An integrator that equips quarry and gravel-pit operators for stockpile surveys needs a small fixed-wing electric survey drone. It fits the customer's camera and radio settings, then hands the aircraft to a surveyor who works alone. The surveyor brings it by car, throws it into the air by hand and recovers it on short grass or loose stone. There is no runway, and the landing is often tail-low and slightly crabbed.

The customer's camera looks straight down. It measures 40 × 40 × 34 mm, with a lens 18 mm across and 11 mm long, and has four M2 threads on a 26 mm square. Flight packs already in use are 44 × 110 × 36 mm, hold 3,300 mAh, weigh 350 g and have an XT60 plug. The autopilot has 4 mm holes on a 30.5 mm square. Packs must be changed without tools, and the wings must come off for transport. A damaged control surface must be replaceable without scrapping what it hangs on.

The maker is a small powder-printing shop. Its build chamber is 340 × 340 × 380 mm, and it has no moulds.

| Need | Target or limit |
|---|---|
| Output | 60 a year |
| Span | 1.7 m at most |
| Longest piece when packed | 1.0 m at most |
| Flying mass with camera | 1.8 kg at most |
| Payload | 100 g |
| Propulsion supply | 14.8 V, 350 W |
| Distance on one charge, still air | at least 25 km |
| Stall speed | 12 m/s at most |
| Manoeuvre load | 4 g |
| Touchdown | 1 m/s sink, up to 30° nose up |
| Air temperature | −10 to 40 °C |

# The design

**What the throw and the stones ask for**

At the 1.8 kg limit and an assumed maximum lift coefficient of 1.1, a 12 m/s stall needs 2 × 17.7 N / (1.225 × 1.1 × 144) = 0.18 m² of wing. I draw 0.21 m² on a 1.5 m span, which brings the stall at that mass to 11.2 m/s.

My mass budget is 1,300 g. With printed nylon shells and all leads I expect nearer 1,555 g, so I size on that. At 4 g the lift is 1.555 × 9.81 × 4 / 2 = 30.5 N a side. Nine tenths of it acts on the exposed wing, and I use 28 N at 336 mm from the centre.

For a crabbed, tail-first touchdown at 1 m/s I allow 90 N up, 45 N aft and 20 N sideways at the tail, a resultant of 103 N.

**Keeping the propeller away from the camera and the ground**

A propeller in the nose would take the camera's place and meet the stones first. I put it at the tip of the tail, behind the thrower's hand. The price is a motor far aft, so the camera sits at station 56 and the battery starts at station 89 (stations are millimetres aft of the nose tip). On release the blades also pass the thrower's hand, so the autopilot must be set to keep the motor stopped for 0.5 s after it senses the throw. I assume 0.25 s for the swing of the arm, 8 m/s at release and a hand that follows half a metre further. The blades start half a metre behind the hand, so they pass it after 1 m of flight, or 0.13 s, which makes 0.38 s in all. The motor must also wait until the satellite receiver reads 4 m/s, as a guard against a swing without release. That the tail is clear by then, and the height lost meanwhile, are to be tested.

A low tailplane would drag through grass. Two panels rising at 35° stay clear of it, and two surfaces give both pitch and yaw.

Wheels sink in loose stone, so the aircraft lands on two skids. The thrust line is 79 mm above their soles and the propeller's radius is 5.5 × 25.4 / 2 = 69.9 mm, which leaves 9.1 mm. The tail skid's heel is 14 mm ahead of the blade tips. The nose can therefore rise atan(9.1/14) = 33° before a blade touches flat ground. A larger propeller would need a taller skid.

**Shells for a short chamber**

Sixty aircraft a year do not justify moulds, and hand-laid skins would take too much bench time. The shells are sintered from PA12, with most skins, ribs and frames 0.8 mm thick.

The fuselage divides at stations 320 and 526, and each wing 404 mm out. The inner wing, with its spigot, is then 356 mm long and stands upright in the chamber. Glued collars 10 mm long join the fuselage, and keys set their angle. The nose cone is screwed on, so the camera can be reached.

Sintering asks for a way out for the powder. Ribs have openings, and slots in the tail's hinge gaps and under the wing tips empty the far bays.

**Carbon where nylon would bend**

A 10 × 8 mm carbon tube, 800 mm long, crosses the fuselage. Its section modulus is 58 mm³. With the whole moment taken at the centre line, the stress is 28 × 336 / 58 = 162 MPa, against some 600 MPa for pultruded tube. A 6 mm rear tube resists twist.

A second 6 mm tube overlaps the main one by 128 mm and carries the outer wing. About 12 N acts 163 mm beyond the splice, which gives 12 × 163 / 11 = 178 MPa.

Nylon shrinks in the cold and carbon barely does. From 20 to −10 °C the nylon round the main spar shortens by 0.00011 × 30 × 800 = 2.6 mm, so the spar floats with 2 mm of room at each end.

One M3 screw holds each wing. The surveyor takes it out, draws the wing out a little, pulls the servo plug at the root and slides the wing off.

**Four surfaces on drawn-out rods**

A living hinge would make surface and wing one repair. Each surface turns instead on a 2 mm carbon rod, which is drawn out at the tip. The rod runs in two brass bushes in the fixed part and two reamed 2.05 mm bearings in the surface. Other holes on its way are 2.4 mm or wider and left as sintered.

For an aileron at a 30 m/s dive, with an assumed hinge coefficient of 0.25, the moment is 551 Pa × 0.0105 m² × 0.042 m × 0.25 = 0.06 N m. The smaller ruddervators need less. A 9 g servo stalls at 0.18 N m through its own gear train. The aileron linkage, from an 11 mm arm to a 16 mm horn, raises that to about 0.26 N m at neutral. I count on 0.08 N m continuously. A throw of 20° each way takes about 30° at the servo.

The aileron rods have a Z-bend and one ball link. The tail rods run at a slant, so they have a ball link at each end.

**Motor, pack and wiring**

At 14.8 V, 350 W is 24 A. A 2216 outrunner of 1,600 rpm/V drives a 5.5 × 4.5 inch wide-blade propeller directly, with about 0.13 N m. I expect some 10 N of static thrust, still to be tested, and allow for 12.5 N. The motor runs in its own ball bearings. It is clamped to a 2 mm aluminium plate, because warm nylon under the screw heads would creep.

A 40 A speed controller sits on the fuselage wall under the hatch. Three phase wires run through eyes in the frames to plugs above the air outlet, where a finger reaches them. Servos and avionics have separate 5 V converters, so a stalled servo does not reset the autopilot. Both antennas stand 45 mm ahead of the carbon spar.

**One hatch for the pack and the electronics**

The hatch runs from station 91 to 312. A tongue holds its front and a sprung bolt its rear, and a thumb draws the bolt back. Screws would fail the tool-free pack change. The battery rests against a foam pad on a bulkhead, which is meant to keep it off the camera in a hard stop; the bulkhead's strength is to be tested. Laser-cut plywood trays carry the payload, the battery and the boards.

**Building and servicing it**

Inserts, battery tray and camera go into the front shell before the centre is glued on. The tail is completed with its panels, servos, motor and skid, then joined to the centre. The avionics stack goes in as a unit through the hatch. The wings follow, then the battery, strapped in but unplugged. The propeller goes on next, while the motor cannot start. After a balance check the pack is plugged in and the hatch closed.

**Check against the brief**

- Output, 60 a year: no moulds are needed and every print fits the chamber, but the rate is not shown; machine and bench hours are to be worked out.
- Span: met, 1.50 m.
- Longest packed piece: met, the 890 mm fuselage with propeller.
- Mass: about 1,555 g estimated, inside 1.8 kg but above my own budget; to be weighed.
- Payload: 100 g is allowed for, and the 90 g camera drawn here bolts in as specified. The view through its 20 mm window is to be tested for dark corners.
- Pack and autopilot: met as drawn, with room for the 44 × 110 × 36 mm pack, an XT60 for its plug, and grommets for 4 mm holes on a 30.5 mm square.
- Supply: met at 14.8 V and 24 A, but missed on a fresh pack, which can drive up to 30 A for some seconds: at least 30 × 14.8 = 444 W. The autopilot must hold the power to 350 W, and the motor's heating is to be tested.
- Distance: with a lift-to-drag ratio of 9 and 45% drive efficiency, both assumed, cruise at 16 m/s takes 60 W plus 8 W for electronics. Four fifths of 49 Wh gives 33 km; to be tested.
- Stall: 10.4 m/s calculated at 1,555 g; to be tested.
- 4 g: the wing spars have margin; the nylon collars and the splice are to be tested.
- Touchdown: on flat ground the blades stay clear up to 33°, but at 30° only 9.1 × cos 30° − 14 × sin 30° = 0.9 mm is left. Flex and wear of the skid, grass, loose stone and the 1 m/s impact can use that up, so this is to be tested. Loose stone is coarser than that, so the need is not met: the tail skid must be deeper, by an amount to be worked out from the stones and its flex, at some cost in mass and load on its screws. Whether skid, screws and tail bear the 103 N is not shown either, and is to be worked out at the new depth.
- Temperature: the spars have their room; battery and electronics are to be tested.
- Tool-free pack change, removable wings and replaceable surfaces: met.

Three weak spots stay open. Flying without the camera needs about 80 g of ballast on the tray's tip, because the balance point is only 11 to 20 mm ahead of the neutral point; if the integrator wants such flights, the weights must come with the aircraft. The slanting pushrods can shift a ruddervator along its hinge, and I estimate up to 1.6° of play on the left; shims must take up the 0.25 mm on each side of its inner lug, which gives about 1° of that, and the rest is to be measured. The tail panels are glued, so a broken one is a workshop repair; the integrator is to be asked whether they must be screwed on instead.

The model below still lacks the deeper tail skid and the shims. No aircraft is released until they are in and the motor's delayed start and power limit are set.

design.py (build123d, millimetres) builds the pieces and their assembly, and ends with product, the parts list, where each made piece names the folder of its shop programs. Its other words: bodies: what moves as one, the first standing still; joins: how the copies of a body hold; joints: a tree, each at 0 in the pose drawn; after: joints that move first; holds_by: the pair that keeps a setting, or hand, or load; stops: copies that meet at the end of a range; loops: pins that close a linkage; springs: their two ends; cables: drawn only; order: each copy with the way it comes from, and how far; show: about six seconds of the product at work; comes_out: pulls right out; yearly: how many are made in a year; spec: the ratings, loads, sizes and flows of such a product; drives: what moves each axis; tools: tool points with their payload; balances: it walks, flies, swims or balances. Part 1 of 3:

FILE: design.py
"""Fixed-wing survey drone: V-tail pusher of 1.5 m span, sintered nylon shells on carbon spars.

x runs along the right wing, z is up, and a station is the distance aft of the nose tip (y = -station).
"""
import functools
import math
from bisect import bisect
from collections import namedtuple

from build123d import *


# Shells
WALL = 0.8  # skins, ribs and frames
BOND = 0.2  # epoxy line
SLIP = 0.3  # a bore over its spar or rod, and each side of a slide
END_PLAY = 2  # at each free end of a spar or rod: 40 K of cold shrinks the nylon round the main spar by 3.5, and the carbon not at all
LEAD_IN = 0.4  # chamfer at the mouth of a bore
EDGE = 0.9  # thickness of the trailing edges
M2_HOLE, M3_HOLE = 2.4, 3.4  # ISO 273, medium
M2_INSERT_HOLE, M3_INSERT_HOLE, INSERT_BOSS = 3, 4, 6.5  # for brass inserts
POWDER_SLOT = (12, 4)  # lets the loose powder out of a closed bay

# Fuselage: station, half width, height of the centre line
HULL = [(0, 0, 57), (5, 12, 57), (15, 20, 57), (28, 26, 57), (53, 33, 57), (91, 39.5, 57), (142, 45, 57), (218, 49.5, 57),
        (300, 51, 57), (400, 50, 57.5), (528, 44.5, 61.5), (623, 37.5, 66.5), (718, 28.5, 72.5), (832, 16, 79)]
FULLNESS = 2.2  # of a section; 2 is a circle
HULL_END = HULL[-1][0]
NOSE_JOINT = 82  # the nose comes off to reach the camera
FRONT_JOINT, REAR_JOINT = 320, 526  # seams that suit the build chamber
LAP, COLLAR_WALL, COLLAR_LEAD = 10, 1.5, (2, 0.7)  # length of a collar; wall of the two that are glued, and their taper
KEY_WIDTH = 4  # a key on each side clocks a glued collar
FRAME_DEPTH, LEAD_EYE = 4, (12, 5.5)  # a ring frame, and the eye on it that holds the motor's leads
FLOOR_Z, CAP_THICK = 37, 1  # top of the floor beams, which run from skin to skin
STOCK = 130  # a frame before it is trimmed to the skin
BULKHEAD, BULKHEAD_LEDGE = (77.4, 79), 7  # stops the battery in a hard landing, and carries its tray
BULKHEAD_WINDOWS = [(27.5, 58, 8, 24), (0, 83, 30, 9), (0, 29, 34, 9)]  # x, z, wide, high
FRONT_BEAMS = [(147, 6), (224, 24), (288, 7)]  # station and width of each beam's cap
ANTENNA_FRAME, CENTRE_FRAMES, TAIL_FRAMES = 310, (381, 484), (580, 632, 682)
NOSE_SCREW_STATION, NOSE_SCREW_ANGLE = 77, 55  # degrees from straight down
NOSE_PAD, NOSE_INSERT_DEPTH = 0.6, 1.3  # a nose screw's seat above the skin, its insert below it
INLET_STATION, INLET_Z, INLET = 27, 48, (5, 18)  # cooling air comes in at the cheeks, clear of the ground
OUTLET_STATION, OUTLET = 739, (20, 36)  # cooling air goes out, and a finger reaches the motor's plugs
OUTLET_RIM, OUTLET_CORNER = (1.2, 2.5), 5  # wide and deep

# Skids: their soles lie on the ground, and the tail skid's heel keeps the propeller off it up to 33 degrees nose up
SKID_STATIONS, SKID_WIDTH, SKID_RAMP = (220, 415), 14, 24
SKID_SOLE, SKID_WALL, SKID_CELLS = 1.6, 1.2, 4
TAIL_SKID = [(0, 848, 868, 7), (66, 742, 826, 18)]  # z, leading edge, trailing edge, thickness
TAIL_SKID_SOLE = 4  # solid, to wear
SADDLE_THICK, SADDLE = 1.2, [(763, 57), (796, 60), (811, 75), (821, 75), (830, 66)]  # the fin's foot wraps the tail: station and z of its edge
TAIL_SKID_SCREWS = [(770, 22, 47.5), (816, 62, 42)]  # a pair at each end of the foot: station, degrees from straight down, z of the point of its web
TAIL_SKID_PAD, TAIL_SKID_INSERT_DEPTH = (8, 3.5), 0.3  # a screw's seat, across and above the skin; its insert below the skin
TAIL_SKID_WEB, TAIL_SKID_NOSE, TAIL_SKID_VENTS = 3, 778, (788, 802, 821)  # thickness of the webs; stations where the solid nose ends, and of the powder holes
SKID_FRAME, SKID_FRAME_WINDOW = 1.6, (18, 11)  # a frame in the tail at each pair of screws; the motor's leads pass the rear one's window

# Hatch and latch
HATCH_FRONT, HATCH_REAR = 91, 312
SILL_Z, HATCH_GAP, RIM_WIDTH, RIM_THICK = 72, 0.3, 5, 1
HATCH_RIBS = (160, 240)
TONGUE, TONGUE_DROP, TONGUE_PLAY = (14, 1.6, 7), 2.5, 0.1  # wide, thick, long; under the crown; under the rim
GRIP_STATIONS, GRIP_WIDTH, GRIP_Z = (276, 299), 6, 108.3
GRIP_HEIGHTS, GRIP_RIBS = (1.6, 3, 7), 3  # front, foot of the step and top
BOLT_STATIONS, BOLT_WIDTH, BOLT_Z = (284, 313), 8, (99.9, 105.9)
BOLT_RAMP, BOLT_WEDGE, WEDGE_STATION, KEEPER_STATION = 30, 10, 309, 310.9  # degrees from upright and from level; where wedge and keeper begin
STEM_STATIONS, STEM_WIDTH = (289, 295), 4
LATCH_TRAVEL, LATCH_SPARE = 6, 1  # back from the keeper; forward, for the wedge to take up play
SPRING_D, SPRING_WIRE, SPRING_COILS, SPRING_FREE, SPRING_FITTED = 4, 0.4, 14, 24, 18
SPRING_PEG = (2.8, 3)  # at each end of the spring

# Wing: distance out, station of the leading and of the trailing edge, thickness over chord
WING = [(40, 323, 522, 0.11), (207, 323, 470.5, 0.12), (404, 323, 456.5, 0.12), (708, 323, 431.5, 0.12)]
TIP_ROUND = (42, 84)  # the tip's leading edge is a quarter ellipse
TIP_TRAIL = [(708, 431.5), (720, 430.5), (733, 432), (750, 437)]  # its trailing edge runs out in a point
WING_Z, CAMBER, INCIDENCE = 73, 0.03, 1.5
ROOT_X = 54  # the wings come off here
WING_JOINT = WING[2][0]  # a seam that suits the build chamber
ROOT_RIB, SPIGOT, SPLICE_WALL = 1.2, 6, 1.3  # the outer wing's skin is thicker where it laps the spigot
INNER_RIBS, OUTER_RIBS = (102, 150, 192, 274, 336, 392), (416, 482, 545, 612, 656, 700)  # a loose spar passes its last rib wherever it floats
ROOT_SLOTS = [(329, 345), (364, 377), (437, 458), (461, 480), (398, 418)]  # first and last station of the ribs' openings; the last takes the plug
INNER_SLOTS, OUTER_SLOTS = [(365, 383), (386, 418)], [(352, 372), (375, 396)]
TIP_WINDOW_X, TIP_WINDOW, TIP_WINDOW_STATIONS = 718, (16, 8), (360, 407)  # under the tip: powder leaves, and the rear one bares the hinge rod
Spar = namedtuple("Spar", "d bore station z start length")
MAIN_SPAR = Spar(10, 8, 355, 75.8, -400, 800)
REAR_SPAR = Spar(6, 5, 428, 74, -200, 400)
OUTER_SPAR = Spar(6, 5, 344, 75, 272, 430)  # glued to a depth gauge, clear of both floors
BLIND_COLLAR = 15  # a collar nearer than this to a spar's end runs on and is capped
TAB_STATION, TAB_WIDTH, TAB_Z, TAB_REACH = 386, 12, (73, 80), 16  # holds the wing on
WING_SCREW_X, WING_SCREW_Z = 63, 69.5
PLUG_STATION, PLUG_Z, WING_SOCKET, PLUG_DEPTH = 408, 75.5, (11, 5, 16), 8  # shrouded servo socket: wide, high, long; how far its plug goes in

# Hinges: a carbon rod runs in two glued brass bushes in the fixed half, and in the moving half in two bores that are reamed from its open ends;
# it is drawn out at the tip to change a surface
HINGE_ROD, HINGE_RUN, HINGE_LAND = 2, 2.05, 5  # the rod; the bore of its bushes and reamed bearings; the length of such a bearing
HINGE_FREE = 2.5  # the guides on the rod's way, which are left as sintered
BUSH, BUSH_FLANGE = (2.5, 2.5), (4, 0.5)  # a flanged bush: diameter and length of its shank, and of its flange
BUSH_SEAT, BUSH_SUNK = 3, 0.2  # as sintered: the epoxy sets with the waxed rod through both bushes; depth of the flange's seat in a slanting face
LUG_PLAY = 0.25  # on each side of the lug that locates a surface
THROW = 20  # degrees each way

# Ailerons
BAY_X, BAY_STATIONS = (353.2, 604.3), (408.4, 404.4)
AILERON_END_GAP, AILERON_GAP = 1.7, 1.3
AILERON_LUG_X, LUG_WIDTH = 482, 2.5
LUG_EYE, LUG_NECK = BUSH_SEAT + 2 * WALL, 4
AILERON_HORN_X, AILERON_SLOT = 378.7, (427.6, 434.6)
AILERON_RIBS = (430, 540)
AILERON_ROD_LENGTH, AILERON_SEAT = 404, 9.2  # pushed in flush with the tip, the rod stays clear of the floor of its blind seat at the inner end of the bay

# Tail, along its own span: distance out, leading edge, trailing edge, thickness over chord
DIHEDRAL, APEX_Z = 35, 71
TAIL = [(16, 713, 830.5, 0.1), (200, 787.2, 868, 0.1)]
TAIL_TIP = [(204, 789.3, 868.8, 0.097), (207, 792.5, 869.4, 0.09), (209.5, 798, 870, 0.076), (211.3, 806, 870.4, 0.055), (212.3, 817, 870.7, 0.03)]
TAIL_ROOT = ((28, 718), (18, 832))  # the root's face, sunk in the fuselage
TAIL_GAP_LINE, TAIL_GAP = ((30, 793.6), (212, 832.1)), 0.8
TAIL_STUB, TAIL_END_GAP = ((29.6, 795), (24.2, 831)), 1.2
TAIL_HORN_U, TAIL_SLOT = 58, (811.5, 818.5)
TAIL_LUGS = (78, 198)  # the inner lug locates the surface, the outer carries a bush
TAIL_RIBS, TAIL_VENTS = (70, 117, 163), (47, 98, 142, 180)  # a powder slot for each bay, in the hinge gap
TAIL_ROD_START, TAIL_ROD_LENGTH = 23.2, 195  # clear of the fuselage; its other end stands out of the tip for pliers
TAIL_SPAR, TAIL_SPAR_LENGTH, TAIL_SPAR_SWEEP = (3, 2), 160, 16
TAIL_SPAR_U, TAIL_SPAR_STATIONS = 11, (744, 766)  # their inner ends

# 9 g servo, measured from the shaft on the top of its case
SERVO_X, SERVO_WIDTH, SERVO_DEPTH = (-5.9, 16.9), 12.2, 22.7
SERVO_LUG_X, SERVO_LUG_Z, SERVO_HOLES = (-10.7, 21.7), (-6.7, -4.3), (-8.5, 19.5)
SERVO_HEAD, SPLINE_D, SPLINE_TOP = 4, 4.8, 5.6
SERVO_LEAD_Z, LEAD_NOTCH = -18.7, (3, 5)  # the lead leaves the end face by the shaft; its notch in a window, long and wide
ARM_Z, ARM_SEAT, LONG_ARM = (5.8, 7.3), 6.4, 17
WING_SERVO = (365.2, 373, 74.7)  # x, station, z
RIGHT_TAIL_SERVO, TAIL_SERVO_TOE = (29.3, 700.5, 71.5), 6
LEFT_TAIL_SERVO = (24.8, 745, 68)  # further aft, under the left panel
COVER_X, COVER_SIZE, COVER_THICK, COVER_SCREWS = 354, (30, 38), 1, 30.6

# Linkages: a square Z-bend and a ball link at the ailerons, two ball links on the tail's slanting rods
WING_ARM, WING_HORN, TAIL_ARM, TAIL_HORN = 11, 16, 12, 18
HORN_THICK, HORN_EYE = 3, 6.4
WIRE, WIRE_BEND, WIRE_CROSS, WIRE_TAIL, WIRE_THREAD_LENGTH = 1.6, 1.6, 1.7, 3, 8
ARM_HOLES = {"as sold": 1.2, "wire": 1.65, "screw": 2.05}  # the hole in use is drilled out
BALL_D, BALL_WIDTH, BALL_PLAY, LINK_LENGTH, LINK_GRIP = 5, 6, 0.04, 14, 6

# Motor and propeller
THRUST_Z = HULL[-1][2]
MOUNT_THICK, FORK_TIP, FORK, FORK_SCREW = 6, 807, (12.6, 31), 814
FORK_FLOOR, FORK_SEAT, FORK_COUNTERBORE = 10, 2.5, 4.2  # a tongue's inner face from the axis; its thickness under the screw's head
PLATE_D, PLATE_THICK = 31, 2  # the aluminium plate that the motor is clamped to
PLATE_PATTERN, PLATE_BORE, COUNTERSINK = 23, 8, 4.6  # three M2 to ISO 10642; room for the shaft's circlip
LEAD_SLOT, LEAD_SLOT_TOP, LEAD_TUNNEL = 10, 9.5, (822, 14.5)  # the motor's leads: width of their way; its top, below the axis; its station and floor in the tongue
MOTOR_D, MOTOR_LENGTH = 28, 35
MOTOR_PATTERN, MOTOR_SHAFT = (16, 19), 4  # two M3 16 apart and two 19 apart, the base of a 2216 outrunner
PROP_SEAT, HUB_D, HUB_LENGTH = 37.5, 18, 9
HUB_WEB, PROP_STUD, PROP_PITCH = 3.5, 9.7, 114  # the nut is sunk in the hub, and the stud passes it by 1.5 turns
BLADE = [(7, 1, 8), (11, 0.3, 8.8), (15, -1.3, 10.4), (20, -2.3, 11.8), (25, -2.2, 12.3), (31, -1.7, 11.7), (38, -0.8, 10.9),
         (49, 0.5, 9.2), (58, 1.4, 7.6), (64, 2, 6.4), (67.5, 2.6, 5.4), (69.85, 3.4, 4.4)]  # radius, front and rear edge from the hub's face

PLY = 2
TRAY_Z = FLOOR_Z + PLY
CAMERA_STATION, CAMERA, LENS, CAMERA_SCREWS = 56, (40, 40, 34), (18, 11), 26
PANE_D, PANE_THICK, WINDOW_D = 23, 1, 20
BATTERY, BATTERY_PAD = (44, 110, 36), (44, 32, 10)  # the pad is 2 to 20 thick, as the balance asks, so the battery always lies against it
BATTERY_FRONT = BULKHEAD[1] + BATTERY_PAD[2]
STRAP_STATIONS, STRAP = (120, 172), (16, 1)
BATTERY_TRAY, BATTERY_TRAY_WIDTH, TRIM_SEAT = (24, 221), 60, 20  # its tip, ahead of the camera, takes stick-on weights when a lighter camera is flown
PEG_STATION, PEG_D = 215.5, 3
BATTERY_WINDOWS = [(STRAP_STATIONS[0], 24, 38), (STRAP_STATIONS[1], 24, 38)]  # station, wide, long
AVIONICS_TRAY, AVIONICS_TRAY_WIDTH, TRAY_SCREW = (224, 323), 58, (32, FRONT_BEAMS[2][0])
BOARD_STATION, BOARD, STACK_Y, STACK_PATTERN, SPACER, STANDOFF = 258, (56, 76, 1.6), -8, 30.5, 4, 12
BOARD_CORNER = 2
BOARD_Z = TRAY_Z + SPACER
BOARD_TOP = BOARD_Z + BOARD[2]
GROMMET = (6, 4, 2)  # flange, neck and a flange's height; the autopilot floats on four
AUTOPILOT_Z = BOARD_TOP + STANDOFF + GROMMET[2]
XT60_AT, XT60_PITCH, XT60 = (-12, 27), 7.2, (15.6, 8.2, 15.5)
XT60_GRIP = 8  # what the female half adds to the height of a mated pair
XT60_SCREWS = 24  # a screw on each side takes the plug's push and pull straight into a floor beam
HEADER_X, HEADER_Y, HEADER_PITCH, SERVO_PLUG_LENGTH = (6, 10.5, 15, 19.5, 24), 27, 2.54, 14
AVIONICS_WINDOWS, WINDOW_CORNER = [(BOARD_STATION - STACK_Y, 18, 36)], 6
ESC_XT60_AT, BOARD_EAR = (-27, -2), (5, 26)  # the speed controller's XT60, a finger's width from the battery's; the ear that it stands on, out and long
LINK_AT, SOCKET_HEIGHT = (14.6, 17.5), 4.2  # JST GH
AUTOPILOT_SOCKETS = {"link": (-16, 0, 4.5, 17), "camera": (16, 5, 4.5, 9), "radio": (16, -5, 4.5, 9), "satellite": (-5.5, 16, 10, 4.5), "video": (5.5, 16, 10, 4.5)}
USB_SOCKET = (0, -15.5, 9, 6, 3.2)  # faces aft, where a plug has room
ESC_AT, ESC = (-41, 192, 57), (26, 54, 10)  # on the left wall under the hatch, in the air from the inlet
BULLET_PITCH, BULLET_Z, BULLET_PIN, BULLET_SLEEVE = 6, 4, (3.5, 7), (5, 12)  # 3.5 bullet connectors
MOTOR_SOCKETS = (719, 51)  # station and z of their mouths, over the outlet
VIDEO_AT, RECEIVER_AT = (-16, 310), (20, 310)
ANTENNA_X, RADIO_ANTENNA, VIDEO_ANTENNA = 41, (8, 44, 0.8), (8, 28, 0.8)  # upright dipoles, one on each side

Section = namedtuple("Section", "lead trail thick camber z tilt edge")
Linkage = namedtuple("Linkage", "servo arm pivot ball rod link straight")
FORE, AFT, UP, DOWN = Vector(0, 1, 0), Vector(0, -1, 0), Vector(0, 0, 1), Vector(0, 0, -1)
OUT = Vector(1, 0, 0)
ON_BASE = (Align.CENTER, Align.CENTER, Align.MIN)
ON_TOP = (Align.CENTER, Align.CENTER, Align.MAX)


# ---------------------------------------------------------------- places and plain features

def at(x, station, z):
    return Vector(x, -station, z)


def sided(vector, side):
    """The same point or direction on the right (1) or the left (-1)."""
    return Vector(side * vector.X, vector.Y, vector.Z)


def middle(pair):
    return (pair[0] + pair[1]) / 2


def about(centre, width):
    return centre - width / 2, centre + width / 2


def grown(pair, by):
    return pair[0] - by, pair[1] + by


def on_line(a, b, value):
    """The second coordinate of the line from a to b where its first is value."""
    return a[1] + (b[1] - a[1]) * (value - a[0]) / (b[0] - a[0])


def block(xs, stations, zs, mode=Mode.ADD):
    with Locations(at(middle(xs), middle(stations), middle(zs))):
        Box(abs(xs[1] - xs[0]), abs(stations[1] - stations[0]), abs(zs[1] - zs[0]), mode=mode)


def boss(d, start, way, length, mode=Mode.ADD):
    with Locations(Plane(start, z_dir=way)):
        Cylinder(d / 2, length, align=ON_BASE, mode=mode)


def bore(d, mouth, way, depth, lead=LEAD_IN):
    """A hole with a lead-in at its mouth."""
    across = Plane(mouth, z_dir=way).x_dir
    with BuildSketch(Plane(mouth, x_dir=across, z_dir=across.cross(way))) as half:
        Polygon((0, 0), (d / 2 + lead, 0), (d / 2, lead), (d / 2, depth), (0, depth), align=None)
    revolve(half.sketch, Axis(mouth, way), mode=Mode.SUBTRACT)


def plan(corners, zs=(-20, 120)):
    """An upright prism through corners (x, station)."""
    outline = Wire.make_polygon([at(x, station, zs[0]) for x, station in corners])
    return Solid.extrude(Face(outline), UP * (zs[1] - zs[0]))


def mirrored(make):
    with BuildPart() as left:
        add(make())
        mirror(about=Plane.YZ, mode=Mode.REPLACE)
    return left.part


# ---------------------------------------------------------------- the fuselage's skin

def faired(knots, values, x):
    """A smooth curve through values."""
    def slope(k):
        i = min(max(k, 1), len(knots) - 2)
        before, after = knots[i] - knots[i - 1], knots[i + 1] - knots[i]
        p, q = (values[i] - values[i - 1]) / before, (values[i + 1] - values[i]) / after
        return 0 if p * q == 0 else p + (q - p) * (2 * knots[k] - knots[i] - knots[i - 1]) / (before + after)
    k = min(max(bisect(knots, x) - 1, 0), len(knots) - 2)
    h = knots[k + 1] - knots[k]
    t = (x - knots[k]) / h
    return (1 + 2 * t) * (1 - t) ** 2 * values[k] + t * (1 - t) ** 2 * h * slope(k) + t * t * (3 - 2 * t) * values[k + 1] + t * t * (t - 1) * h * slope(k + 1)


def hull_size(station):
    """Half width and height of the centre line."""
    stations, halves, mids = zip(*HULL)
    return math.sqrt(faired(stations, [a * a for a in halves], station)), faired(stations, mids, station)


def reach(half, angle):
    """From a section's centre to its outline, at an angle from straight down."""
    t = math.radians(angle)
    return half / (abs(math.sin(t)) ** FULLNESS + abs(math.cos(t)) ** FULLNESS) ** (1 / FULLNESS)


def hull_half(station, z, inset=0.0):
    half, mid = hull_size(station)
    return ((half - inset) ** FULLNESS - abs(z - mid) ** FULLNESS) ** (1 / FULLNESS)


def ring(half, mid):
    points = [Vector(0, mid) + Vector(0, -reach(half, angle)).rotate(Axis.Z, angle) for angle in range(0, 360, 15)]
    return Wire([Edge.make_spline(points, periodic=True, parameters=list(range(len(points) + 1)))])


def hull_ring(station, inset=0.0):
    half, mid = hull_size(station)
    return ring(half - inset, mid)


@functools.cache
def hull(start, end, inset=0.0):
    """The fuselage's body between two stations, inset under its skin."""
    steps = max(2, math.ceil((end - start) / 22))
    stations = [start + (end - start) * k / steps for k in range(steps + 1)]
    return Solid.make_loft([Plane.XZ.offset(s) * hull_ring(s, inset) for s in stations])


def dome(end, inset=0.0):
    """The nose's body from its tip."""
    rings = []
    for k in range(17):
        station = end * (0.02 + 0.98 * k / 16) ** 2
        half, mid = hull_size(station)
        lean = math.atan2(hull_size(station + 0.01)[0] - half, 0.01)
        rings.append(Plane.XZ.offset(station + inset * math.sin(lean)) * ring(half - inset * math.cos(lean), mid))
    return Solid.make_loft(rings)


def frame(station, cap=0, eye=False, thick=WALL):
    """A ring frame; with a cap it has a floor beam, pierced for air, and with an eye it holds the motor's leads."""
    half, mid = hull_size(station)
    with BuildSketch(Plane.XZ.offset(station)) as web:
        with Locations((0, mid)):
            Rectangle(STOCK, STOCK)
        add(Face(hull_ring(station, WALL + FRAME_DEPTH)), mode=Mode.SUBTRACT)
        if cap:
            with Locations((0, FLOOR_Z)):
                Rectangle(STOCK, STOCK / 2, align=(Align.CENTER, Align.MAX))
            depth = FLOOR_Z - (mid - half)
            with Locations((0, FLOOR_Z - 0.45 * depth)):
                Ellipse(0.95 * depth, depth / 2 - 4.5, mode=Mode.SUBTRACT)
        if eye:
            with Locations((0, mid - half + WALL + FRAME_DEPTH + LEAD_EYE[1] / 2)):
                RectangleRounded(LEAD_EYE[0] + 4, LEAD_EYE[1] + 4, 3)
                SlotOverall(*LEAD_EYE, mode=Mode.SUBTRACT)
    extrude(web.sketch, thick / 2, both=True)
    if cap:
        block(about(0, STOCK), about(station, cap), (FLOOR_Z - CAP_THICK, FLOOR_Z))


def hatch_cut(by=0.0, sill=SILL_Z):
    """The hatch's room: a level sill and two ends at 45 degrees, grown by so much at the ends."""
    front, rear = HATCH_FRONT - by * math.sqrt(2), HATCH_REAR + by * math.sqrt(2)
    front_z, rear_z, top = sum(hull_size(HATCH_FRONT)), sum(hull_size(HATCH_REAR)), 115
    corners = [(front + front_z - top, top), (front + front_z - sill, sill), (rear - rear_z + sill, sill), (rear - rear_z + top, top)]
    return Solid.extrude(Face(Wire.make_polygon([at(-60, s, z) for s, z in corners])), OUT * 120)


HATCH_WAY = (AFT + UP).normalized()  # the hatch comes off along its tongue and its rear face
TONGUE_ROOT = Plane(at(0, HATCH_FRONT + TONGUE_DROP, sum(hull_size(HATCH_FRONT)) - TONGUE_DROP), x_dir=OUT, z_dir=HATCH_WAY)


def camera_window():
    """The plane that touches the skin under the lens, pointing out."""
    before, here, after = (at(0, s, hull_size(s)[1] - hull_size(s)[0]) for s in (CAMERA_STATION - 1, CAMERA_STATION, CAMERA_STATION + 1))
    return Plane(here, x_dir=OUT, z_dir=OUT.cross(after - before))


def radial(station, angle, side, out):
    """The axis of a screw at an angle from straight down, so far outside the skin, pointing out."""
    half, mid = hull_size(station)
    way = DOWN.rotate(Axis.Y, -side * angle)
    return Plane(at(0, station, mid) + way * (reach(half, angle) + out), z_dir=way)


def nose_screw(side, out):
    return radial(NOSE_SCREW_STATION, NOSE_SCREW_ANGLE, side, out)


def skid_screws(out):
    return [radial(station, angle, side, out) for station, angle, _ in TAIL_SKID_SCREWS for side in (1, -1)]


# ---------------------------------------------------------------- the skin of wing and tail

def between(rows, span):
    k = min(max(bisect([row[0] for row in rows], span) - 1, 0), len(rows) - 2)
    ends = [(row[0], row[1], row[2], row[3] * (row[2] - row[1])) for row in rows[k:k + 2]]
    return [on_line((ends[0][0], ends[0][i]), (ends[1][0], ends[1][i]), span) for i in (1, 2, 3)]


def wing_shape(lead, trail, thick):
    tilt = math.tan(math.radians(INCIDENCE))
    return Section(lead, trail, thick, CAMBER * (trail - lead), WING_Z - tilt * (lead - WING[0][1]), tilt, EDGE)


def wing_section(x):
    return wing_shape(*between(WING, x))


def tail_shape(lead, trail, thick, by=0.0):
    return Section(lead - by, trail + by, thick + by, 0, 0, 0, EDGE + 2 * by)


def tail_section(u):
    return tail_shape(*between(TAIL, u))


def camber_line(section, station):
    """Height of the mean line and half the thickness, of a NACA four-digit section."""
    f = max((station - section.lead) / (section.trail - section.lead), 0)
    half = 5 * section.thick * (0.2969 * math.sqrt(f) - 0.126 * f - 0.3516 * f ** 2 + 0.2843 * f ** 3 - 0.1036 * f ** 4) + section.edge * f / 2
    rise = 1 - ((f - 0.4) / (0.4 if f < 0.4 else 0.6)) ** 2
    return section.z + section.camber * rise - section.tilt * (station - section.lead), half


def foil(span, section, inset=0.0):
    """The section's outline; inset, it is the hollow, which stops short of both edges."""
    def point(u):
        station = section.lead + u * u * (section.trail - section.lead)
        z, half = camber_line(section, station)
        return at(span, station, z + math.copysign(half, u))

    def where(half, low, high):
        for _ in range(30):
            u = (low + high) / 2
            low, high = (u, high) if point(u).Z - point(-u).Z < 2 * half else (low, u)
        return u

    if not inset:
        points = [point(k / 10) for k in range(10, -11, -1)]
        return Wire([Edge.make_spline(points, parameters=list(range(21))), Edge.make_line(points[-1], points[0])])
    first, last = where(inset + 1.2, 0, 0.5), where(inset + 0.4, 1, 0.6)
    spots = [first + (last - first) * k / 8 for k in range(9)]
    upper, lower = ([point(u) + (point(u + 1e-4) - point(u - 1e-4)).normalized().cross(OUT) * -inset for u in us] for us in (spots[::-1], [-u for u in spots]))
    return Wire([Edge.make_spline(upper, parameters=list(range(9))), Edge.make_line(upper[-1], lower[0]),
                 Edge.make_spline(lower, parameters=list(range(9))), Edge.make_line(lower[-1], upper[0])])


def wing_body(start, end, inset=0.0):
    spans = [start, *(row[0] for row in WING if start + 2 < row[0] < end - 2), end]
    return Solid.make_loft([foil(x, wing_section(x), inset) for x in spans], ruled=True)


def tip_body(inset=0.0):
    """The round tip. Its skin slopes, so its hollow keeps further from it and ends early."""
    outlines = []
    for angle in range(0, 49 if inset else 85, 6):
        t = math.radians(angle)
        x = WING[-1][0] + TIP_ROUND[0] * math.sin(t) / math.sin(math.radians(84))
        lead, trail = WING[-1][1] + TIP_ROUND[1] * (1 - math.cos(t)), faired(*zip(*TIP_TRAIL), x)
        outlines.append(foil(x, wing_shape(lead, trail, WING[-1][3] * (trail - lead)), inset * (1 + math.sin(t) / 2)))
    return Solid.make_loft(outlines)


def tail_body(inset=0.0):
    spans = (TAIL[0][0], TAIL[1][0] + (3 if inset else 0))
    return Solid.make_loft([foil(u, tail_section(u), inset) for u in spans], ruled=True)


def tail_tip():
    return Solid.make_loft([foil(u, tail_shape(lead, trail, t * (trail - lead))) for u, lead, trail, t in (TAIL[1], *TAIL_TIP)])


def rib(span, section, slots, thick=WALL, spare=3, spars=()):
    """A rib from span outward, with slots (first and last station) that leave so much above and below, and holes for the spars' collars."""
    with BuildPart() as plate:
        with BuildSketch(Plane.YZ.offset(span)):
            with Locations((-middle(section[:2]), section.z)):
                Rectangle(220, 50)
            for stations in slots:
                (z0, half0), (z1, half1) = (camber_line(section, s) for s in stations)
                length, height = stations[1] - stations[0], max(2 * (min(half0, half1) - spare), 4)
                with Locations((-middle(stations), (z0 + z1) / 2)):
                    RectangleRounded(length, height, 0.45 * min(length, height), rotation=math.degrees(math.atan2(z0 - z1, length)), mode=Mode.SUBTRACT)
            for spar in spars:
                with Locations((-spar.station, spar.z)):
                    Circle((spar.d + SLIP) / 2 + 0.6, mode=Mode.SUBTRACT)
        extrude(amount=thick)
    return plate.part


# ---------------------------------------------------------------- hinges

def hinge(section_at, front_at, spans):
    """The hinge of a surface whose round nose starts at front_at(span): a plane on the axis (z outward, x aft), and the nose's radii."""
    points, radii = [], []
    for span in spans:
        radius = 0
        for _ in range(4):
            z, radius = camber_line(section_at(span), front_at(span) + radius)
        points.append(at(span, front_at(span) + radius, z))
        radii.append(radius)
    way = (points[1] - points[0]).normalized()
    return Plane(points[0], x_dir=way.cross(UP), z_dir=way), radii, (points[1] - points[0]).length


def bay_front(x):
    return on_line(*zip(BAY_X, BAY_STATIONS), x)


def tail_rear(u):
    return on_line(*TAIL_GAP_LINE, u)


AILERON_HINGE = hinge(wing_section, lambda x: bay_front(x) + AILERON_GAP, (BAY_X[0] - 10, BAY_X[1] + 10))
TAIL_HINGE = hinge(tail_section, lambda u: tail_rear(u) + TAIL_GAP, (TAIL[0][0], TAIL[1][0] + 20))


def on_hinge(axis, span):
    """The hinge's plane, moved along it to that span."""
    return axis[0].offset((span - axis[0].origin.X) / axis[0].z_dir.X)


def behind_nose(axis, inset=0.0):
    """All that lies behind a surface's round nose."""
    plane, radii, length = axis
    outlines = []
    for along, radius in zip((0, length), radii):
        r = radius - 0.15 - inset
        low, high = (Vector(-r, 0).rotate(Axis.Z, angle) for angle in (55, -55))
        corners = [high, high + Vector(20, 0).rotate(Axis.Z, 35), Vector(80, 20), Vector(80, -20), low + Vector(20, 0).rotate(Axis.Z, -35), low]
        edges = [Edge.make_three_point_arc(low, (-r, 0), high), *(Edge.make_line(a, b) for a, b in zip(corners, corners[1:]))]
        outlines.append(plane.offset(along) * Wire(edges))
    return Solid.make_loft(outlines, ruled=True)


def lug(plane, length):
    with BuildSketch(plane) as eye:
        Circle(LUG_EYE / 2)
        Rectangle(length, LUG_NECK, align=(Align.MAX, Align.CENTER))
    extrude(eye.sketch, LUG_WIDTH / 2, both=True)
    bore(HINGE_FREE, plane.offset(LUG_WIDTH / 2).origin, -plane.z_dir, LUG_WIDTH, 0.2)


def bush_seat(mouth, way):
    """Takes a bush from an open face; its flange stops on a seat that is square to the rod."""
    boss(BUSH_FLANGE[0] + 2 * BOND, mouth, -way, BUSH_FLANGE[1], Mode.SUBTRACT)
    bore(BUSH_SEAT, mouth, way, BUSH[1] + SLIP, 0.2)


def lug_pocket(plane, play, hole):
    """Room for a lug in a surface's nose, with a lead-in for the rod behind it."""
    with BuildSketch(plane) as pocket:
        Circle(LUG_EYE / 2 + SLIP)
        for angle in (-THROW - 3, 0, THROW + 3):
            Rectangle(8, LUG_NECK + SLIP + BOND, rotation=angle, align=(Align.MAX, Align.CENTER))
    extrude(pocket.sketch, LUG_WIDTH / 2 + play, both=True, mode=Mode.SUBTRACT)
    bore(hole, plane.offset(-LUG_WIDTH / 2 - play).origin, -plane.z_dir, 2 * LEAD_IN, 0.3)


def rod_way(axis, spans, hole):
    """Between two bearings the rod runs free through the ribs; it comes from the tip, and a cone leads it into the inner one."""
    inner, outer = (on_hinge(axis, span).origin for span in spans)
    way = axis[0].z_dir
    with BuildSketch(Plane(inner, x_dir=axis[0].x_dir, z_dir=axis[0].x_dir.cross(way))) as half:
        Polygon((0, -0.6), (hole / 2, -0.6), (hole / 2 + 0.6, 0), (hole / 2 + 0.6, (outer - inner).length), (0, (outer - inner).length), align=None)
    revolve(half.sketch, Axis(inner, way), mode=Mode.SUBTRACT)


def powder_slot(plane, depth):
    """From a hinge's axis forward."""
    with BuildSketch(Plane(plane.origin, x_dir=plane.z_dir, z_dir=-plane.x_dir)) as slot:
        SlotOverall(*POWDER_SLOT)
    extrude(slot.sketch, depth, mode=Mode.SUBTRACT)


def bearing_block(plane, length):
    """Solid nose round the hinge rod, inside a surface."""
    with Locations(plane):
        with Locations((-3, 0, 0)):
            Box(13, 20, length)


# ---------------------------------------------------------------- servos and linkages

def tail_plane(side):
    """The chord plane of a tail panel, x along its span. The left panel is the right one turned over."""
    span = sided(OUT.rotate(Axis.Y, -DIHEDRAL), side)
    return Plane((0, 0, APEX_Z), x_dir=span, z_dir=span.cross(FORE))


def tail_point(point, side=1):
    return sided(tail_plane(1).from_local_coords(point), side)


def tail_way(way, side=1):
    return sided(way.rotate(Axis.Y, -DIHEDRAL), side)


TAIL_SPAR_WAY = OUT.rotate(Axis.Z, -TAIL_SPAR_SWEEP)
AILERON_EYE = on_hinge(AILERON_HINGE, AILERON_HORN_X).origin + DOWN * WING_HORN
TAIL_EYE = on_hinge(TAIL_HINGE, TAIL_HORN_U).origin + DOWN * TAIL_HORN


def link_socket_place(ball, way):
    """A socket on its ball, with its shank along the rod."""
    return Plane(ball.origin, x_dir=way, z_dir=ball.z_dir - way * ball.z_dir.dot(way))


def horn_ball(eye, inboard):
    return Plane(eye + inboard * (HORN_THICK + BALL_WIDTH) / 2, z_dir=inboard)


def wing_linkage(side):
    """From a Z-bend in the servo's arm to the ball on the inboard face of the horn: the places of all parts, and the rod's straight length."""
    servo = Plane(sided(at(*WING_SERVO), side), x_dir=AFT, z_dir=OUT * side)
    arm, ball = Plane(servo.origin, x_dir=DOWN, z_dir=servo.z_dir), horn_ball(sided(AILERON_EYE, side), OUT * -side)
    pivot = arm.from_local_coords((WING_ARM, 0, middle(ARM_Z)))
    run = ball.origin - (pivot + servo.z_dir * (WIRE_CROSS / 2 + WIRE_BEND))
    way = run.normalized()
    rod = Plane(pivot, x_dir=way - servo.z_dir * way.dot(servo.z_dir), z_dir=servo.z_dir)
    return Linkage(servo, arm, pivot, ball, rod, link_socket_place(ball, -way), run.length - WIRE_BEND - (LINK_LENGTH - LINK_GRIP))


def tail_linkage(side):
    """From a ball on the outer face of the servo's arm to the ball on the inboard face of the horn."""
    place, toe = at(*(RIGHT_TAIL_SERVO if side > 0 else LEFT_TAIL_SERVO)), -side * TAIL_SERVO_TOE
    servo = Plane(sided(place, side), x_dir=AFT.rotate(Axis.Z, toe), z_dir=(OUT * side).rotate(Axis.Z, toe))
    arm, ball = Plane(servo.origin, x_dir=UP, z_dir=servo.z_dir), horn_ball(tail_point(TAIL_EYE, side), tail_way(-OUT, side))
    pivot = arm.from_local_coords((TAIL_ARM, 0, ARM_Z[1] + BALL_WIDTH / 2))
    run = ball.origin - pivot
    way = run.normalized()
    rod = Plane(pivot + way * (LINK_LENGTH - LINK_GRIP), z_dir=way)
    return Linkage(servo, arm, pivot, ball, rod, link_socket_place(ball, -way), run.length - 2 * (LINK_LENGTH - LINK_GRIP))


COVER_STATION = WING_SERVO[1] + middle(SERVO_X)
COVER_Z = WING_SERVO[2] - SERVO_WIDTH / 2
COVER_HOLES = [at(COVER_X, s, COVER_Z) for s in about(COVER_STATION, COVER_SCREWS)]


def servo_pocket(by, floor, mode):
    """The shape of a wing servo lying on its side and of the wells for its arm and its lead, open below."""
    x, station, z = WING_SERVO
    zs = (floor, z + SERVO_WIDTH / 2 + by)
    block(grown((x - SERVO_DEPTH, x), by), grown([station + v for v in SERVO_X], by), zs, mode)
    block(grown([x + v for v in SERVO_LUG_Z], by), grown([station + v for v in SERVO_LUG_X], by), zs, mode)
    block(grown((x, x + SERVO_HEAD + 6.5), by), grown(about(station, 19), by), zs, mode)
    block(grown((x - SERVO_DEPTH, x + SERVO_LEAD_Z + 2.5), by), grown((station + SERVO_X[0] - 5.4, station), by), zs, mode)


# ---------------------------------------------------------------- fuselage

def make_nose_cone():
    window = camera_window()
    with BuildPart() as cone:
        add(dome(NOSE_JOINT))
        for side in (1, -1):
            seat = nose_screw(side, NOSE_PAD)
            boss(6, seat.origin, -seat.z_dir, 3)
        add(dome(NOSE_JOINT + 1, WALL), mode=Mode.SUBTRACT)
        for side in (1, -1):
            with Locations(nose_screw(side, NOSE_PAD)):
                Cylinder(M2_HOLE / 2, 8, mode=Mode.SUBTRACT)
        with BuildSketch(Plane.YZ) as inlets:
            with Locations((-INLET_STATION, INLET_Z)):
                SlotOverall(INLET[1], INLET[0])
        extrude(inlets.sketch, STOCK / 2, both=True, mode=Mode.SUBTRACT)
        boss(PANE_D + 4, window.offset(1).origin, -window.z_dir, 3.9)  # the pane lies 1 behind this lip
        bore(PANE_D + 2 * BOND, window.offset(1).origin, -window.z_dir, 1 + PANE_THICK, 0.6)
        boss(WINDOW_D, window.origin, -window.z_dir, 4, Mode.SUBTRACT)
    return cone.part


def make_camera_pane():
    return tube(PANE_D, 0, PANE_THICK)


def glued_collar(joint):
    """It tapers at its end, to start the next shell."""
    rings = [(joint - 1, 0), (joint + LAP - COLLAR_LEAD[0], 0), (joint + LAP, COLLAR_LEAD[1])]
    add(Solid.make_loft([Plane.XZ.offset(station) * hull_ring(station, WALL + BOND + lead) for station, lead in rings], ruled=True))


def collar_keys(joint, by=0.0, mode=Mode.ADD):
    """Two pointed keys inside the shell behind a joint; grown, they are the slots in its collar."""
    half, mid = hull_size(joint + LAP)
    tip, heel, edge = joint + 2 - by, joint + LAP + 2, KEY_WIDTH / 2 + by
    for side in (1, -1):
        with BuildSketch(Plane.YZ.offset(side * (half - WALL - BOND - COLLAR_WALL - 5 * by))) as key:
            with Locations((0, mid)):
                Polygon((-tip, 1 - edge), (-tip, edge - 1), (-tip - 2, edge), (-heel, edge), (-heel, -edge), (-tip - 2, -edge), align=None)
        extrude(key.sketch, side * 10, dir=OUT, mode=mode)


def bulkhead():
    with BuildSketch(Plane.XZ.offset(BULKHEAD[0])) as plate:
        with Locations((0, HULL[0][2])):
            Rectangle(STOCK, STOCK)
        for x, z, wide, high in BULKHEAD_WINDOWS:
            with Locations(*{(x, z), (-x, z)}):
                RectangleRounded(wide, high, 3.5, mode=Mode.SUBTRACT)
        with Locations((0, FLOOR_Z + PLY)):  # the battery tray's tongue passes
            Rectangle(CAMERA[0] + 2 * SLIP, 2 * PLY, mode=Mode.SUBTRACT)
    extrude(plate.sketch, BULKHEAD[1] - BULKHEAD[0])
    block(about(0, STOCK), (BULKHEAD[0], BULKHEAD[1] + BULKHEAD_LEDGE), (FLOOR_Z - CAP_THICK, FLOOR_Z))


def controller_shelf():
    """An upright face for the speed controller, with a ledge under it; air passes behind."""
    (x, station, z), skin = ESC_AT, -STOCK / 2
    stations, low = about(station, ESC[1]), z - ESC[0] / 2
    block((x - WALL, x), stations, (low, SILL_Z))
    block((skin, x + ESC[2] / 2), stations, (low - WALL, low))
    block((skin, x), stations, (SILL_Z - RIM_THICK - BOND, SILL_Z + 1))


def wedge_z(station):
    return BOLT_Z[1] - (station - WEDGE_STATION) * math.tan(math.radians(BOLT_WEDGE))


def keeper():
    """The notch for the bolt: a steep face that pushes it back, and a roof that matches its wedge."""
    end, rise = BOLT_STATIONS[1] + LATCH_SPARE + 1, 4
    corners = [(HATCH_REAR - 12, 95), (end, 95), (end, wedge_z(end)), (KEEPER_STATION, wedge_z(KEEPER_STATION)),
               (KEEPER_STATION + rise * math.tan(math.radians(BOLT_RAMP)), wedge_z(KEEPER_STATION) + rise), (HATCH_REAR - 12, wedge_z(KEEPER_STATION) + rise)]
    with BuildSketch(Plane.YZ) as notch:
        Polygon(*[(-station, z) for station, z in corners], align=None)
    extrude(notch.sketch, BOLT_WIDTH / 2 + 2 * SLIP, both=True, mode=Mode.SUBTRACT)


XT60_HOLES = [(x, XT60_AT[1]) for x in about(XT60_AT[0], XT60_SCREWS)]
BOARD_SCREWS = [at(x, BOARD_STATION - y, FLOOR_Z) for x, y in XT60_HOLES]
TRAY_SCREWS = [at(side * TRAY_SCREW[0], TRAY_SCREW[1], FLOOR_Z) for side in (1, -1)]


def make_front_fuselage():
    with BuildPart() as rim:
        add(hatch_cut(RIM_THICK, SILL_Z - RIM_THICK))
        add(hull(NOSE_JOINT - 5, FRONT_JOINT + 5, RIM_WIDTH), mode=Mode.SUBTRACT)
    with BuildPart() as inside:
        bulkhead()
        for station, cap in FRONT_BEAMS:
            frame(station, cap)
        frame(ANTENNA_FRAME)
        for side in (1, -1):  # webs for the antennas
            block((side * (ANTENNA_X - 5), side * STOCK / 2), about(ANTENNA_FRAME, WALL), (0, STOCK))
        controller_shelf()
        boss(PEG_D, at(0, PEG_STATION, FLOOR_Z), UP, PLY - 0.4)
        for place in BOARD_SCREWS:
            block(about(place.X, 2), (FRONT_BEAMS[1][0], -place.Y), (FLOOR_Z - 7, FLOOR_Z))
            boss(INSERT_BOSS + 1.5, place, DOWN, 7)
            boss(M3_INSERT_HOLE, place, DOWN, 7, Mode.SUBTRACT)
        block((BOARD_SCREWS[0].X, 0), about(FRONT_BEAMS[1][0], 2), (FLOOR_Z - 7, FLOOR_Z))
        for place in TRAY_SCREWS:
            boss(INSERT_BOSS, place, DOWN, 6)
            boss(M2_INSERT_HOLE, place, DOWN, 6, Mode.SUBTRACT)
        with Locations(TONGUE_ROOT):
            with Locations((0, 2, 0)):
                Box(TONGUE[0] + 3, TONGUE[1] + 4, TONGUE[2] - 2, align=ON_TOP)
        block(about(0, BOLT_WIDTH + 4), (HATCH_REAR - 4, FRONT_JOINT), (BOLT_Z[1] - 1.5, STOCK))
    with BuildPart() as room:
        add(hull(NOSE_JOINT + 2, FRONT_JOINT - 2, WALL))
        add(hull(NOSE_JOINT - LAP - 1, NOSE_JOINT + 2.5, 2 * WALL + BOND))
        add(hull(FRONT_JOINT - 2.5, FRONT_JOINT + LAP + 1, WALL + BOND + COLLAR_WALL))
        add([inside.part, rim.part], mode=Mode.SUBTRACT)
        for side in (1, -1):
            seat = nose_screw(side, 0)
            boss(INSERT_BOSS, seat.origin, -seat.z_dir, 6.5, Mode.SUBTRACT)
    with BuildPart() as shell:
        add(hull(NOSE_JOINT, FRONT_JOINT))
        add(hull(NOSE_JOINT - LAP, NOSE_JOINT + 1, WALL + BOND))
        glued_collar(FRONT_JOINT)
        add(room.part, mode=Mode.SUBTRACT)
        add(hatch_cut(), mode=Mode.SUBTRACT)
        collar_keys(FRONT_JOINT, BOND, Mode.SUBTRACT)
        with Locations(TONGUE_ROOT):  # open below, so the tongue swings clear when the hatch is lifted like a lid
            with Locations((0, TONGUE[1] / 2 + TONGUE_PLAY, 0)):
                Box(TONGUE[0] + 2 * SLIP, 8, 2 * TONGUE[2] + 1, align=(Align.CENTER, Align.MAX, Align.CENTER), mode=Mode.SUBTRACT)
        keeper()
        for side in (1, -1):
            seat = nose_screw(side, 0)
            boss(M2_INSERT_HOLE, seat.origin, -seat.z_dir, 7, Mode.SUBTRACT)
    return shell.part


def socket_pocket(xs, by, mode):
    block(xs, about(PLUG_STATION, WING_SOCKET[0] + 2 * by), about(PLUG_Z, WING_SOCKET[1] + 2 * by), mode)


def stubs(end, inset=0.0):
    """The wing's roots, from one side through to the other."""
    rows = [(-end, end), (-WING[0][0], WING[0][0]), (WING[0][0], WING[0][0]), (end, end)]
    return Solid.make_loft([foil(x, wing_section(span), inset) for x, span in rows], ruled=True)

def make_centre_fuselage():
    with BuildPart() as inside:
        frame(MAIN_SPAR.station)
        frame(REAR_SPAR.station)
        for station in CENTRE_FRAMES:
            frame(station, eye=True)
        collar_keys(FRONT_JOINT)
        for spar in (MAIN_SPAR, REAR_SPAR):
            boss(spar.d + SLIP + 2 * WALL, at(-ROOT_X, spar.station, spar.z), OUT, 2 * ROOT_X)
        for side in (1, -1):
            block((side * (ROOT_X - 4), side * ROOT_X), about(TAB_STATION, TAB_WIDTH), grown(TAB_Z, 1))
            socket_pocket((side * (ROOT_X - WING_SOCKET[2] - 1), side * ROOT_X), BOND + WALL, Mode.ADD)
    with BuildPart() as room:
        add(hull(FRONT_JOINT - 1, REAR_JOINT - 2, WALL))
        add(hull(REAR_JOINT - 2.5, REAR_JOINT + LAP + 1, WALL + BOND + COLLAR_WALL))
        add(stubs(ROOT_X - ROOT_RIB, WALL))
        add(inside.part, mode=Mode.SUBTRACT)
    with BuildPart() as tab:
        with BuildSketch(Plane.YZ.offset(ROOT_X - 1)):
            with Locations((-TAB_STATION, middle(TAB_Z))):
                Rectangle(TAB_WIDTH, TAB_Z[1] - TAB_Z[0])
        extrude(amount=TAB_REACH + 1)
        chamfer(tab.edges().group_by(Axis.X)[-1], 1)
        boss(M3_INSERT_HOLE, at(WING_SCREW_X, TAB_STATION, TAB_Z[0]), UP, TAB_Z[1] - TAB_Z[0], Mode.SUBTRACT)
        mirror(about=Plane.YZ)
    with BuildPart() as shell:
        add(hull(FRONT_JOINT, REAR_JOINT))
        add(stubs(ROOT_X))
        glued_collar(REAR_JOINT)
        add(room.part, mode=Mode.SUBTRACT)
        collar_keys(REAR_JOINT, BOND, Mode.SUBTRACT)
        add(tab.part)
        for side in (1, -1):
            for spar in (MAIN_SPAR, REAR_SPAR):
                bore(spar.d + SLIP, at(side * ROOT_X, spar.station, spar.z), OUT * -side, ROOT_X)
            socket_pocket((side * (ROOT_X - WING_SOCKET[2]), side * ROOT_X), BOND, Mode.SUBTRACT)
            socket_pocket((side * (ROOT_X - WING_SOCKET[2] - 2), side * ROOT_X), -0.8, Mode.SUBTRACT)
    return shell.part


def outside_root(by=0.0):
    """All that lies outboard of a tail panel's root face."""
    stations = (700, 880)
    spans = [on_line(*(corner[::-1] for corner in TAIL_ROOT), s) - by for s in stations]
    return plan([(spans[0], stations[0]), (230, stations[0]), (230, stations[1]), (spans[1], stations[1])], (-20, 20))


def tail_socket(by, depth):
    """The root of a tail panel, drawn out along its spars."""
    (u0, lead), (u1, _) = TAIL_ROOT
    lead -= (u0 - u1) * math.tan(math.radians(TAIL_SPAR_SWEEP))
    root = tail_section(u1)
    with BuildPart() as socket:
        start = Pos(TAIL_SPAR_WAY * -4) * foil(u1, tail_shape(lead - 0.2, root.trail, root.thick + by, by))
        extrude(Face(start), 24, dir=TAIL_SPAR_WAY)
        add(outside_root(depth), mode=Mode.INTERSECT)
    return socket.part


def fork(by=0.0, deeper=0.0):
    """The two tongues of the motor mount, drawn out upward and downward."""
    with BuildPart() as tongues:
        for way in (1, -1):
            with BuildSketch(Plane.XY.offset(THRUST_Z + way * (FORK_FLOOR - deeper))):
                with Locations((0, -FORK_TIP - FORK[1])):
                    Ellipse(FORK[0] + by, FORK[1] + by)
            extrude(amount=way * 20)
    return tongues.part


def outlet(by, mode):
    with BuildSketch() as slot:
        with Locations((0, -OUTLET_STATION)):
            RectangleRounded(OUTLET[0] + 2 * by, OUTLET[1] + 2 * by, OUTLET_CORNER + by)
    extrude(slot.sketch, APEX_Z - 14, mode=mode)


def spar_at_root(station):
    """How far along a tail spar it passes the panel's root face."""
    (u0, s0), (u1, s1) = TAIL_ROOT
    slope = (u1 - u0) / (s1 - s0)
    return (u0 + slope * (station - s0) - TAIL_SPAR_U) / (TAIL_SPAR_WAY.X + slope * TAIL_SPAR_WAY.Y)


MOTOR_SOCKET_PLACES = [at(k * BULLET_PITCH, *MOTOR_SOCKETS) for k in (-1, 0, 1)]


def make_tail_fuselage():
    with BuildPart() as inside:
        outlet(OUTLET_RIM[0], Mode.ADD)
        add(hull(*about(OUTLET_STATION, 2 * OUTLET[1]), OUTLET_RIM[1]), mode=Mode.SUBTRACT)
        collar_keys(REAR_JOINT)
        for station in TAIL_FRAMES:
            frame(station, eye=True)
        for station in TAIL_SPAR_STATIONS:
            block(about(0, STOCK), about(station, 2 * WALL), (APEX_Z + 3.5, STOCK))  # bulkheads that tie the tail's spars
        frame(TAIL_SKID_SCREWS[0][0], thick=SKID_FRAME)  # takes the pull of the tail skid's front screws
        with BuildSketch(Plane.XZ.offset(TAIL_SKID_SCREWS[1][0])):  # takes the tail skid's thrust and its twist
            with Locations((0, THRUST_Z)):
                Rectangle(STOCK, STOCK)
                SlotOverall(*SKID_FRAME_WINDOW, mode=Mode.SUBTRACT)
        extrude(amount=SKID_FRAME / 2, both=True)
        for seat in skid_screws(1):
            boss(INSERT_BOSS + 0.5, seat.origin, -seat.z_dir, 6)
        block(about(0, 3 * BULLET_PITCH + 2.4), about(MOTOR_SOCKETS[0] - 4, 3), (0, MOTOR_SOCKETS[1] + 4))
        for place in MOTOR_SOCKET_PLACES:
            bore(BULLET_SLEEVE[0] + BOND, place + FORE * 2.5, FORE, 3, 0.2)
        for side in (1, -1):
            add(tail_plane(side) * tail_socket(BOND + 1, 1))
            for station in TAIL_SPAR_STATIONS:
                boss(TAIL_SPAR[0] + 2, tail_point(at(TAIL_SPAR_U, station, 0) - TAIL_SPAR_WAY, side), tail_way(TAIL_SPAR_WAY, side), 17)
            with Locations(tail_linkage(side).servo):
                with Locations((middle(SERVO_X), 0, SERVO_LUG_Z[0] - 1.2)):
                    Box(SERVO_LUG_X[1] - SERVO_LUG_X[0] + 2.4, SERVO_WIDTH + 2.2, 12, align=ON_BASE)
                with Locations((SERVO_HOLES[1], 0, SERVO_LUG_Z[0])):
                    Cylinder(2.8, 6.5, align=ON_TOP)
        add(fork(BOND + 1, 1))
        for way in (UP, DOWN):
            boss(INSERT_BOSS, at(0, FORK_SCREW, THRUST_Z) + way * FORK_FLOOR, -way, 5)
    with BuildPart() as shell:
        add(hull(REAR_JOINT, HULL_END))
        with BuildPart(mode=Mode.SUBTRACT):
            add(hull(REAR_JOINT - 1, HULL_END - 1.5, WALL))
            add(inside.part, mode=Mode.SUBTRACT)
        add(fork(BOND), mode=Mode.SUBTRACT)
        for way in (UP, DOWN):
            boss(M2_INSERT_HOLE, at(0, FORK_SCREW, THRUST_Z) + way * FORK_FLOOR, -way, 5, Mode.SUBTRACT)
        boss(12, at(0, HULL_END, THRUST_Z), FORE, 2, Mode.SUBTRACT)
        block(about(0, LEAD_SLOT), (LEAD_TUNNEL[0], HULL_END), (THRUST_Z - FORK_FLOOR - 1, THRUST_Z), Mode.SUBTRACT)
        for seat in skid_screws(1):
            boss(M2_INSERT_HOLE, seat.origin, -seat.z_dir, 7, Mode.SUBTRACT)
        for side in (1, -1):
            add(tail_plane(side) * tail_socket(BOND, 0), mode=Mode.SUBTRACT)
            for station in TAIL_SPAR_STATIONS:
                depth = spar_at_root(station) + LEAD_IN
                bore(TAIL_SPAR[0] + 2 * BOND, tail_point(at(TAIL_SPAR_U, station, 0) + TAIL_SPAR_WAY * depth, side), tail_way(-TAIL_SPAR_WAY, side), depth, 2 * LEAD_IN)
            with Locations(tail_linkage(side).servo):
                with Locations((middle(SERVO_X), 0, SERVO_LUG_Z[0])):
                    Box(SERVO_LUG_X[1] - SERVO_LUG_X[0] + 2 * SLIP, SERVO_WIDTH + 2 * SLIP, 14, align=ON_BASE, mode=Mode.SUBTRACT)
                    Box(SERVO_X[1] - SERVO_X[0] + 2 * SLIP, SERVO_WIDTH + 2 * SLIP, 8, align=ON_TOP, mode=Mode.SUBTRACT)
                with Locations((SERVO_X[0], 0, SERVO_LUG_Z[0])):  # the lead passes under the front lug, which is hot-glued
                    Box(2 * LEAD_NOTCH[0], LEAD_NOTCH[1], 8, align=ON_TOP, mode=Mode.SUBTRACT)
                with Locations((SERVO_HOLES[1], 0, SERVO_LUG_Z[0])):
                    Cylinder(0.85, 6.5, align=ON_TOP, mode=Mode.SUBTRACT)
        outlet(0, Mode.SUBTRACT)
    return shell.part


def make_skid():
    """A runner with a ramp in front, hollow between its cross walls."""
    (front, rear), high = SKID_STATIONS, 12
    cell = (rear - front - SKID_RAMP - SKID_WIDTH / 2) / SKID_CELLS
    with BuildPart() as skid:
        with BuildSketch():
            with Locations((0, -middle(SKID_STATIONS))):
                SlotOverall(rear - front, SKID_WIDTH, rotation=90)
        extrude(amount=high)
        chamfer(skid.edges().group_by(Axis.Z)[0], 0.8)
        with BuildSketch(Plane.YZ):
            Polygon((-front, 0), (-front - SKID_RAMP, 0), (-front, high / 2), align=None)
        extrude(amount=SKID_WIDTH, both=True, mode=Mode.SUBTRACT)
        with BuildSketch(Plane.XY.offset(SKID_SOLE)):
            with Locations((0, -front - SKID_RAMP - cell * SKID_CELLS / 2)):
                with GridLocations(0, cell, 1, SKID_CELLS):
                    RectangleRounded(SKID_WIDTH - 2 * SKID_WALL, cell - SKID_WALL, 3)
        extrude(amount=high, mode=Mode.SUBTRACT)
        add(hull(*grown(SKID_STATIONS, 10), -BOND), mode=Mode.SUBTRACT)
    return skid.part


def tail_skid_body(zs, inset=0.0):
    outlines = []
    for z in zs:
        lead, trail, thick = (on_line(*[(row[0], row[k]) for row in TAIL_SKID], z) for k in (1, 2, 3))
        plane = Plane(at(0, (lead + trail) / 2, z), x_dir=AFT, z_dir=UP)
        outlines.append(Wire([Edge.make_ellipse((trail - lead) / 2 - 3 * inset, thick / 2 - inset, plane)]))
    return Solid.make_loft(outlines, ruled=True)


def make_tail_skid():
    """A hollow swept fin, closed at the top by a saddle that wraps the tail. A pair of screws holds each end of the saddle, each pair on a web
    across the fin; a peg in the counterbore of the motor mount's lower screw locates it."""
    stations, top = (SADDLE[0][0], SADDLE[-1][0]), TAIL_SKID[1][0]
    peg_top = THRUST_Z - FORK_FLOOR - FORK_SEAT - 3
    with BuildPart() as saddle:
        with BuildSketch(Plane.YZ) as side_view:
            Polygon((-stations[0], 0), (-stations[1], 0), *[(-station, z) for station, z in SADDLE[::-1]], align=None)
            fillet(side_view.vertices(), 4)
        extrude(amount=STOCK / 2, both=True)
        add(hull(*grown(stations, 2), -SADDLE_THICK), mode=Mode.INTERSECT)
    with BuildPart() as room:
        add(tail_skid_body((TAIL_SKID_SOLE, top + 1), WALL))
        add(hull(TAIL_SKID[1][1] - 5, HULL_END + 5, -SADDLE_THICK - BOND), mode=Mode.SUBTRACT)
        block(about(0, STOCK), (TAIL_SKID[1][1], TAIL_SKID_NOSE), (0, STOCK), Mode.SUBTRACT)
    with BuildPart() as skid:
        add(tail_skid_body((0, top)))
        add(saddle.part)
        add(room.part, mode=Mode.SUBTRACT)
        for (station, _, point), seat in zip(TAIL_SKID_SCREWS, skid_screws(TAIL_SKID_PAD[1] - BOND)[::2]):
            with BuildSketch(Plane.XZ.offset(station)):
                Polygon((0, point), (seat.origin.X, seat.origin.Z), (0, seat.origin.Z + 8), (-seat.origin.X, seat.origin.Z), align=None)
            extrude(amount=TAIL_SKID_WEB / 2, both=True)
        for seat in skid_screws(TAIL_SKID_PAD[1]):
            boss(TAIL_SKID_PAD[0], seat.origin, -seat.z_dir, TAIL_SKID_PAD[1] + 2)
        add(hull(TAIL_SKID[1][1] - 5, HULL_END), mode=Mode.SUBTRACT)
        with BuildPart() as peg:
            boss(FORK_COUNTERBORE - BOND, at(0, FORK_SCREW, peg_top), DOWN, 4.5)
            chamfer(peg.edges().sort_by(Axis.Z)[-1], LEAD_IN)
        for seat in skid_screws(TAIL_SKID_PAD[1]):
            boss(M2_HOLE, seat.origin, -seat.z_dir, TAIL_SKID_PAD[1] + 1, Mode.SUBTRACT)
            boss(TAIL_SKID_PAD[0] - 3, seat.origin, seat.z_dir, 10, Mode.SUBTRACT)
        for station in TAIL_SKID_VENTS:  # the powder leaves here, and the tail closes them
            boss(POWDER_SLOT[1], at(0, station, top), DOWN, top - (hull_size(station)[1] - hull_size(station)[0]) + SADDLE_THICK + 1, Mode.SUBTRACT)
    return skid.part


MOTOR_HOLES = [Vector(MOTOR_PATTERN[k % 2] / 2, 0).rotate(Axis.Z, 45 + 90 * k) for k in range(4)]
PLATE_HOLES = [Vector(PLATE_PATTERN / 2, 0).rotate(Axis.Z, 90 * k) for k in range(3)]  # the leads take the fourth place
PLATE = Plane(at(0, HULL_END + MOUNT_THICK, THRUST_Z), x_dir=OUT, z_dir=AFT)
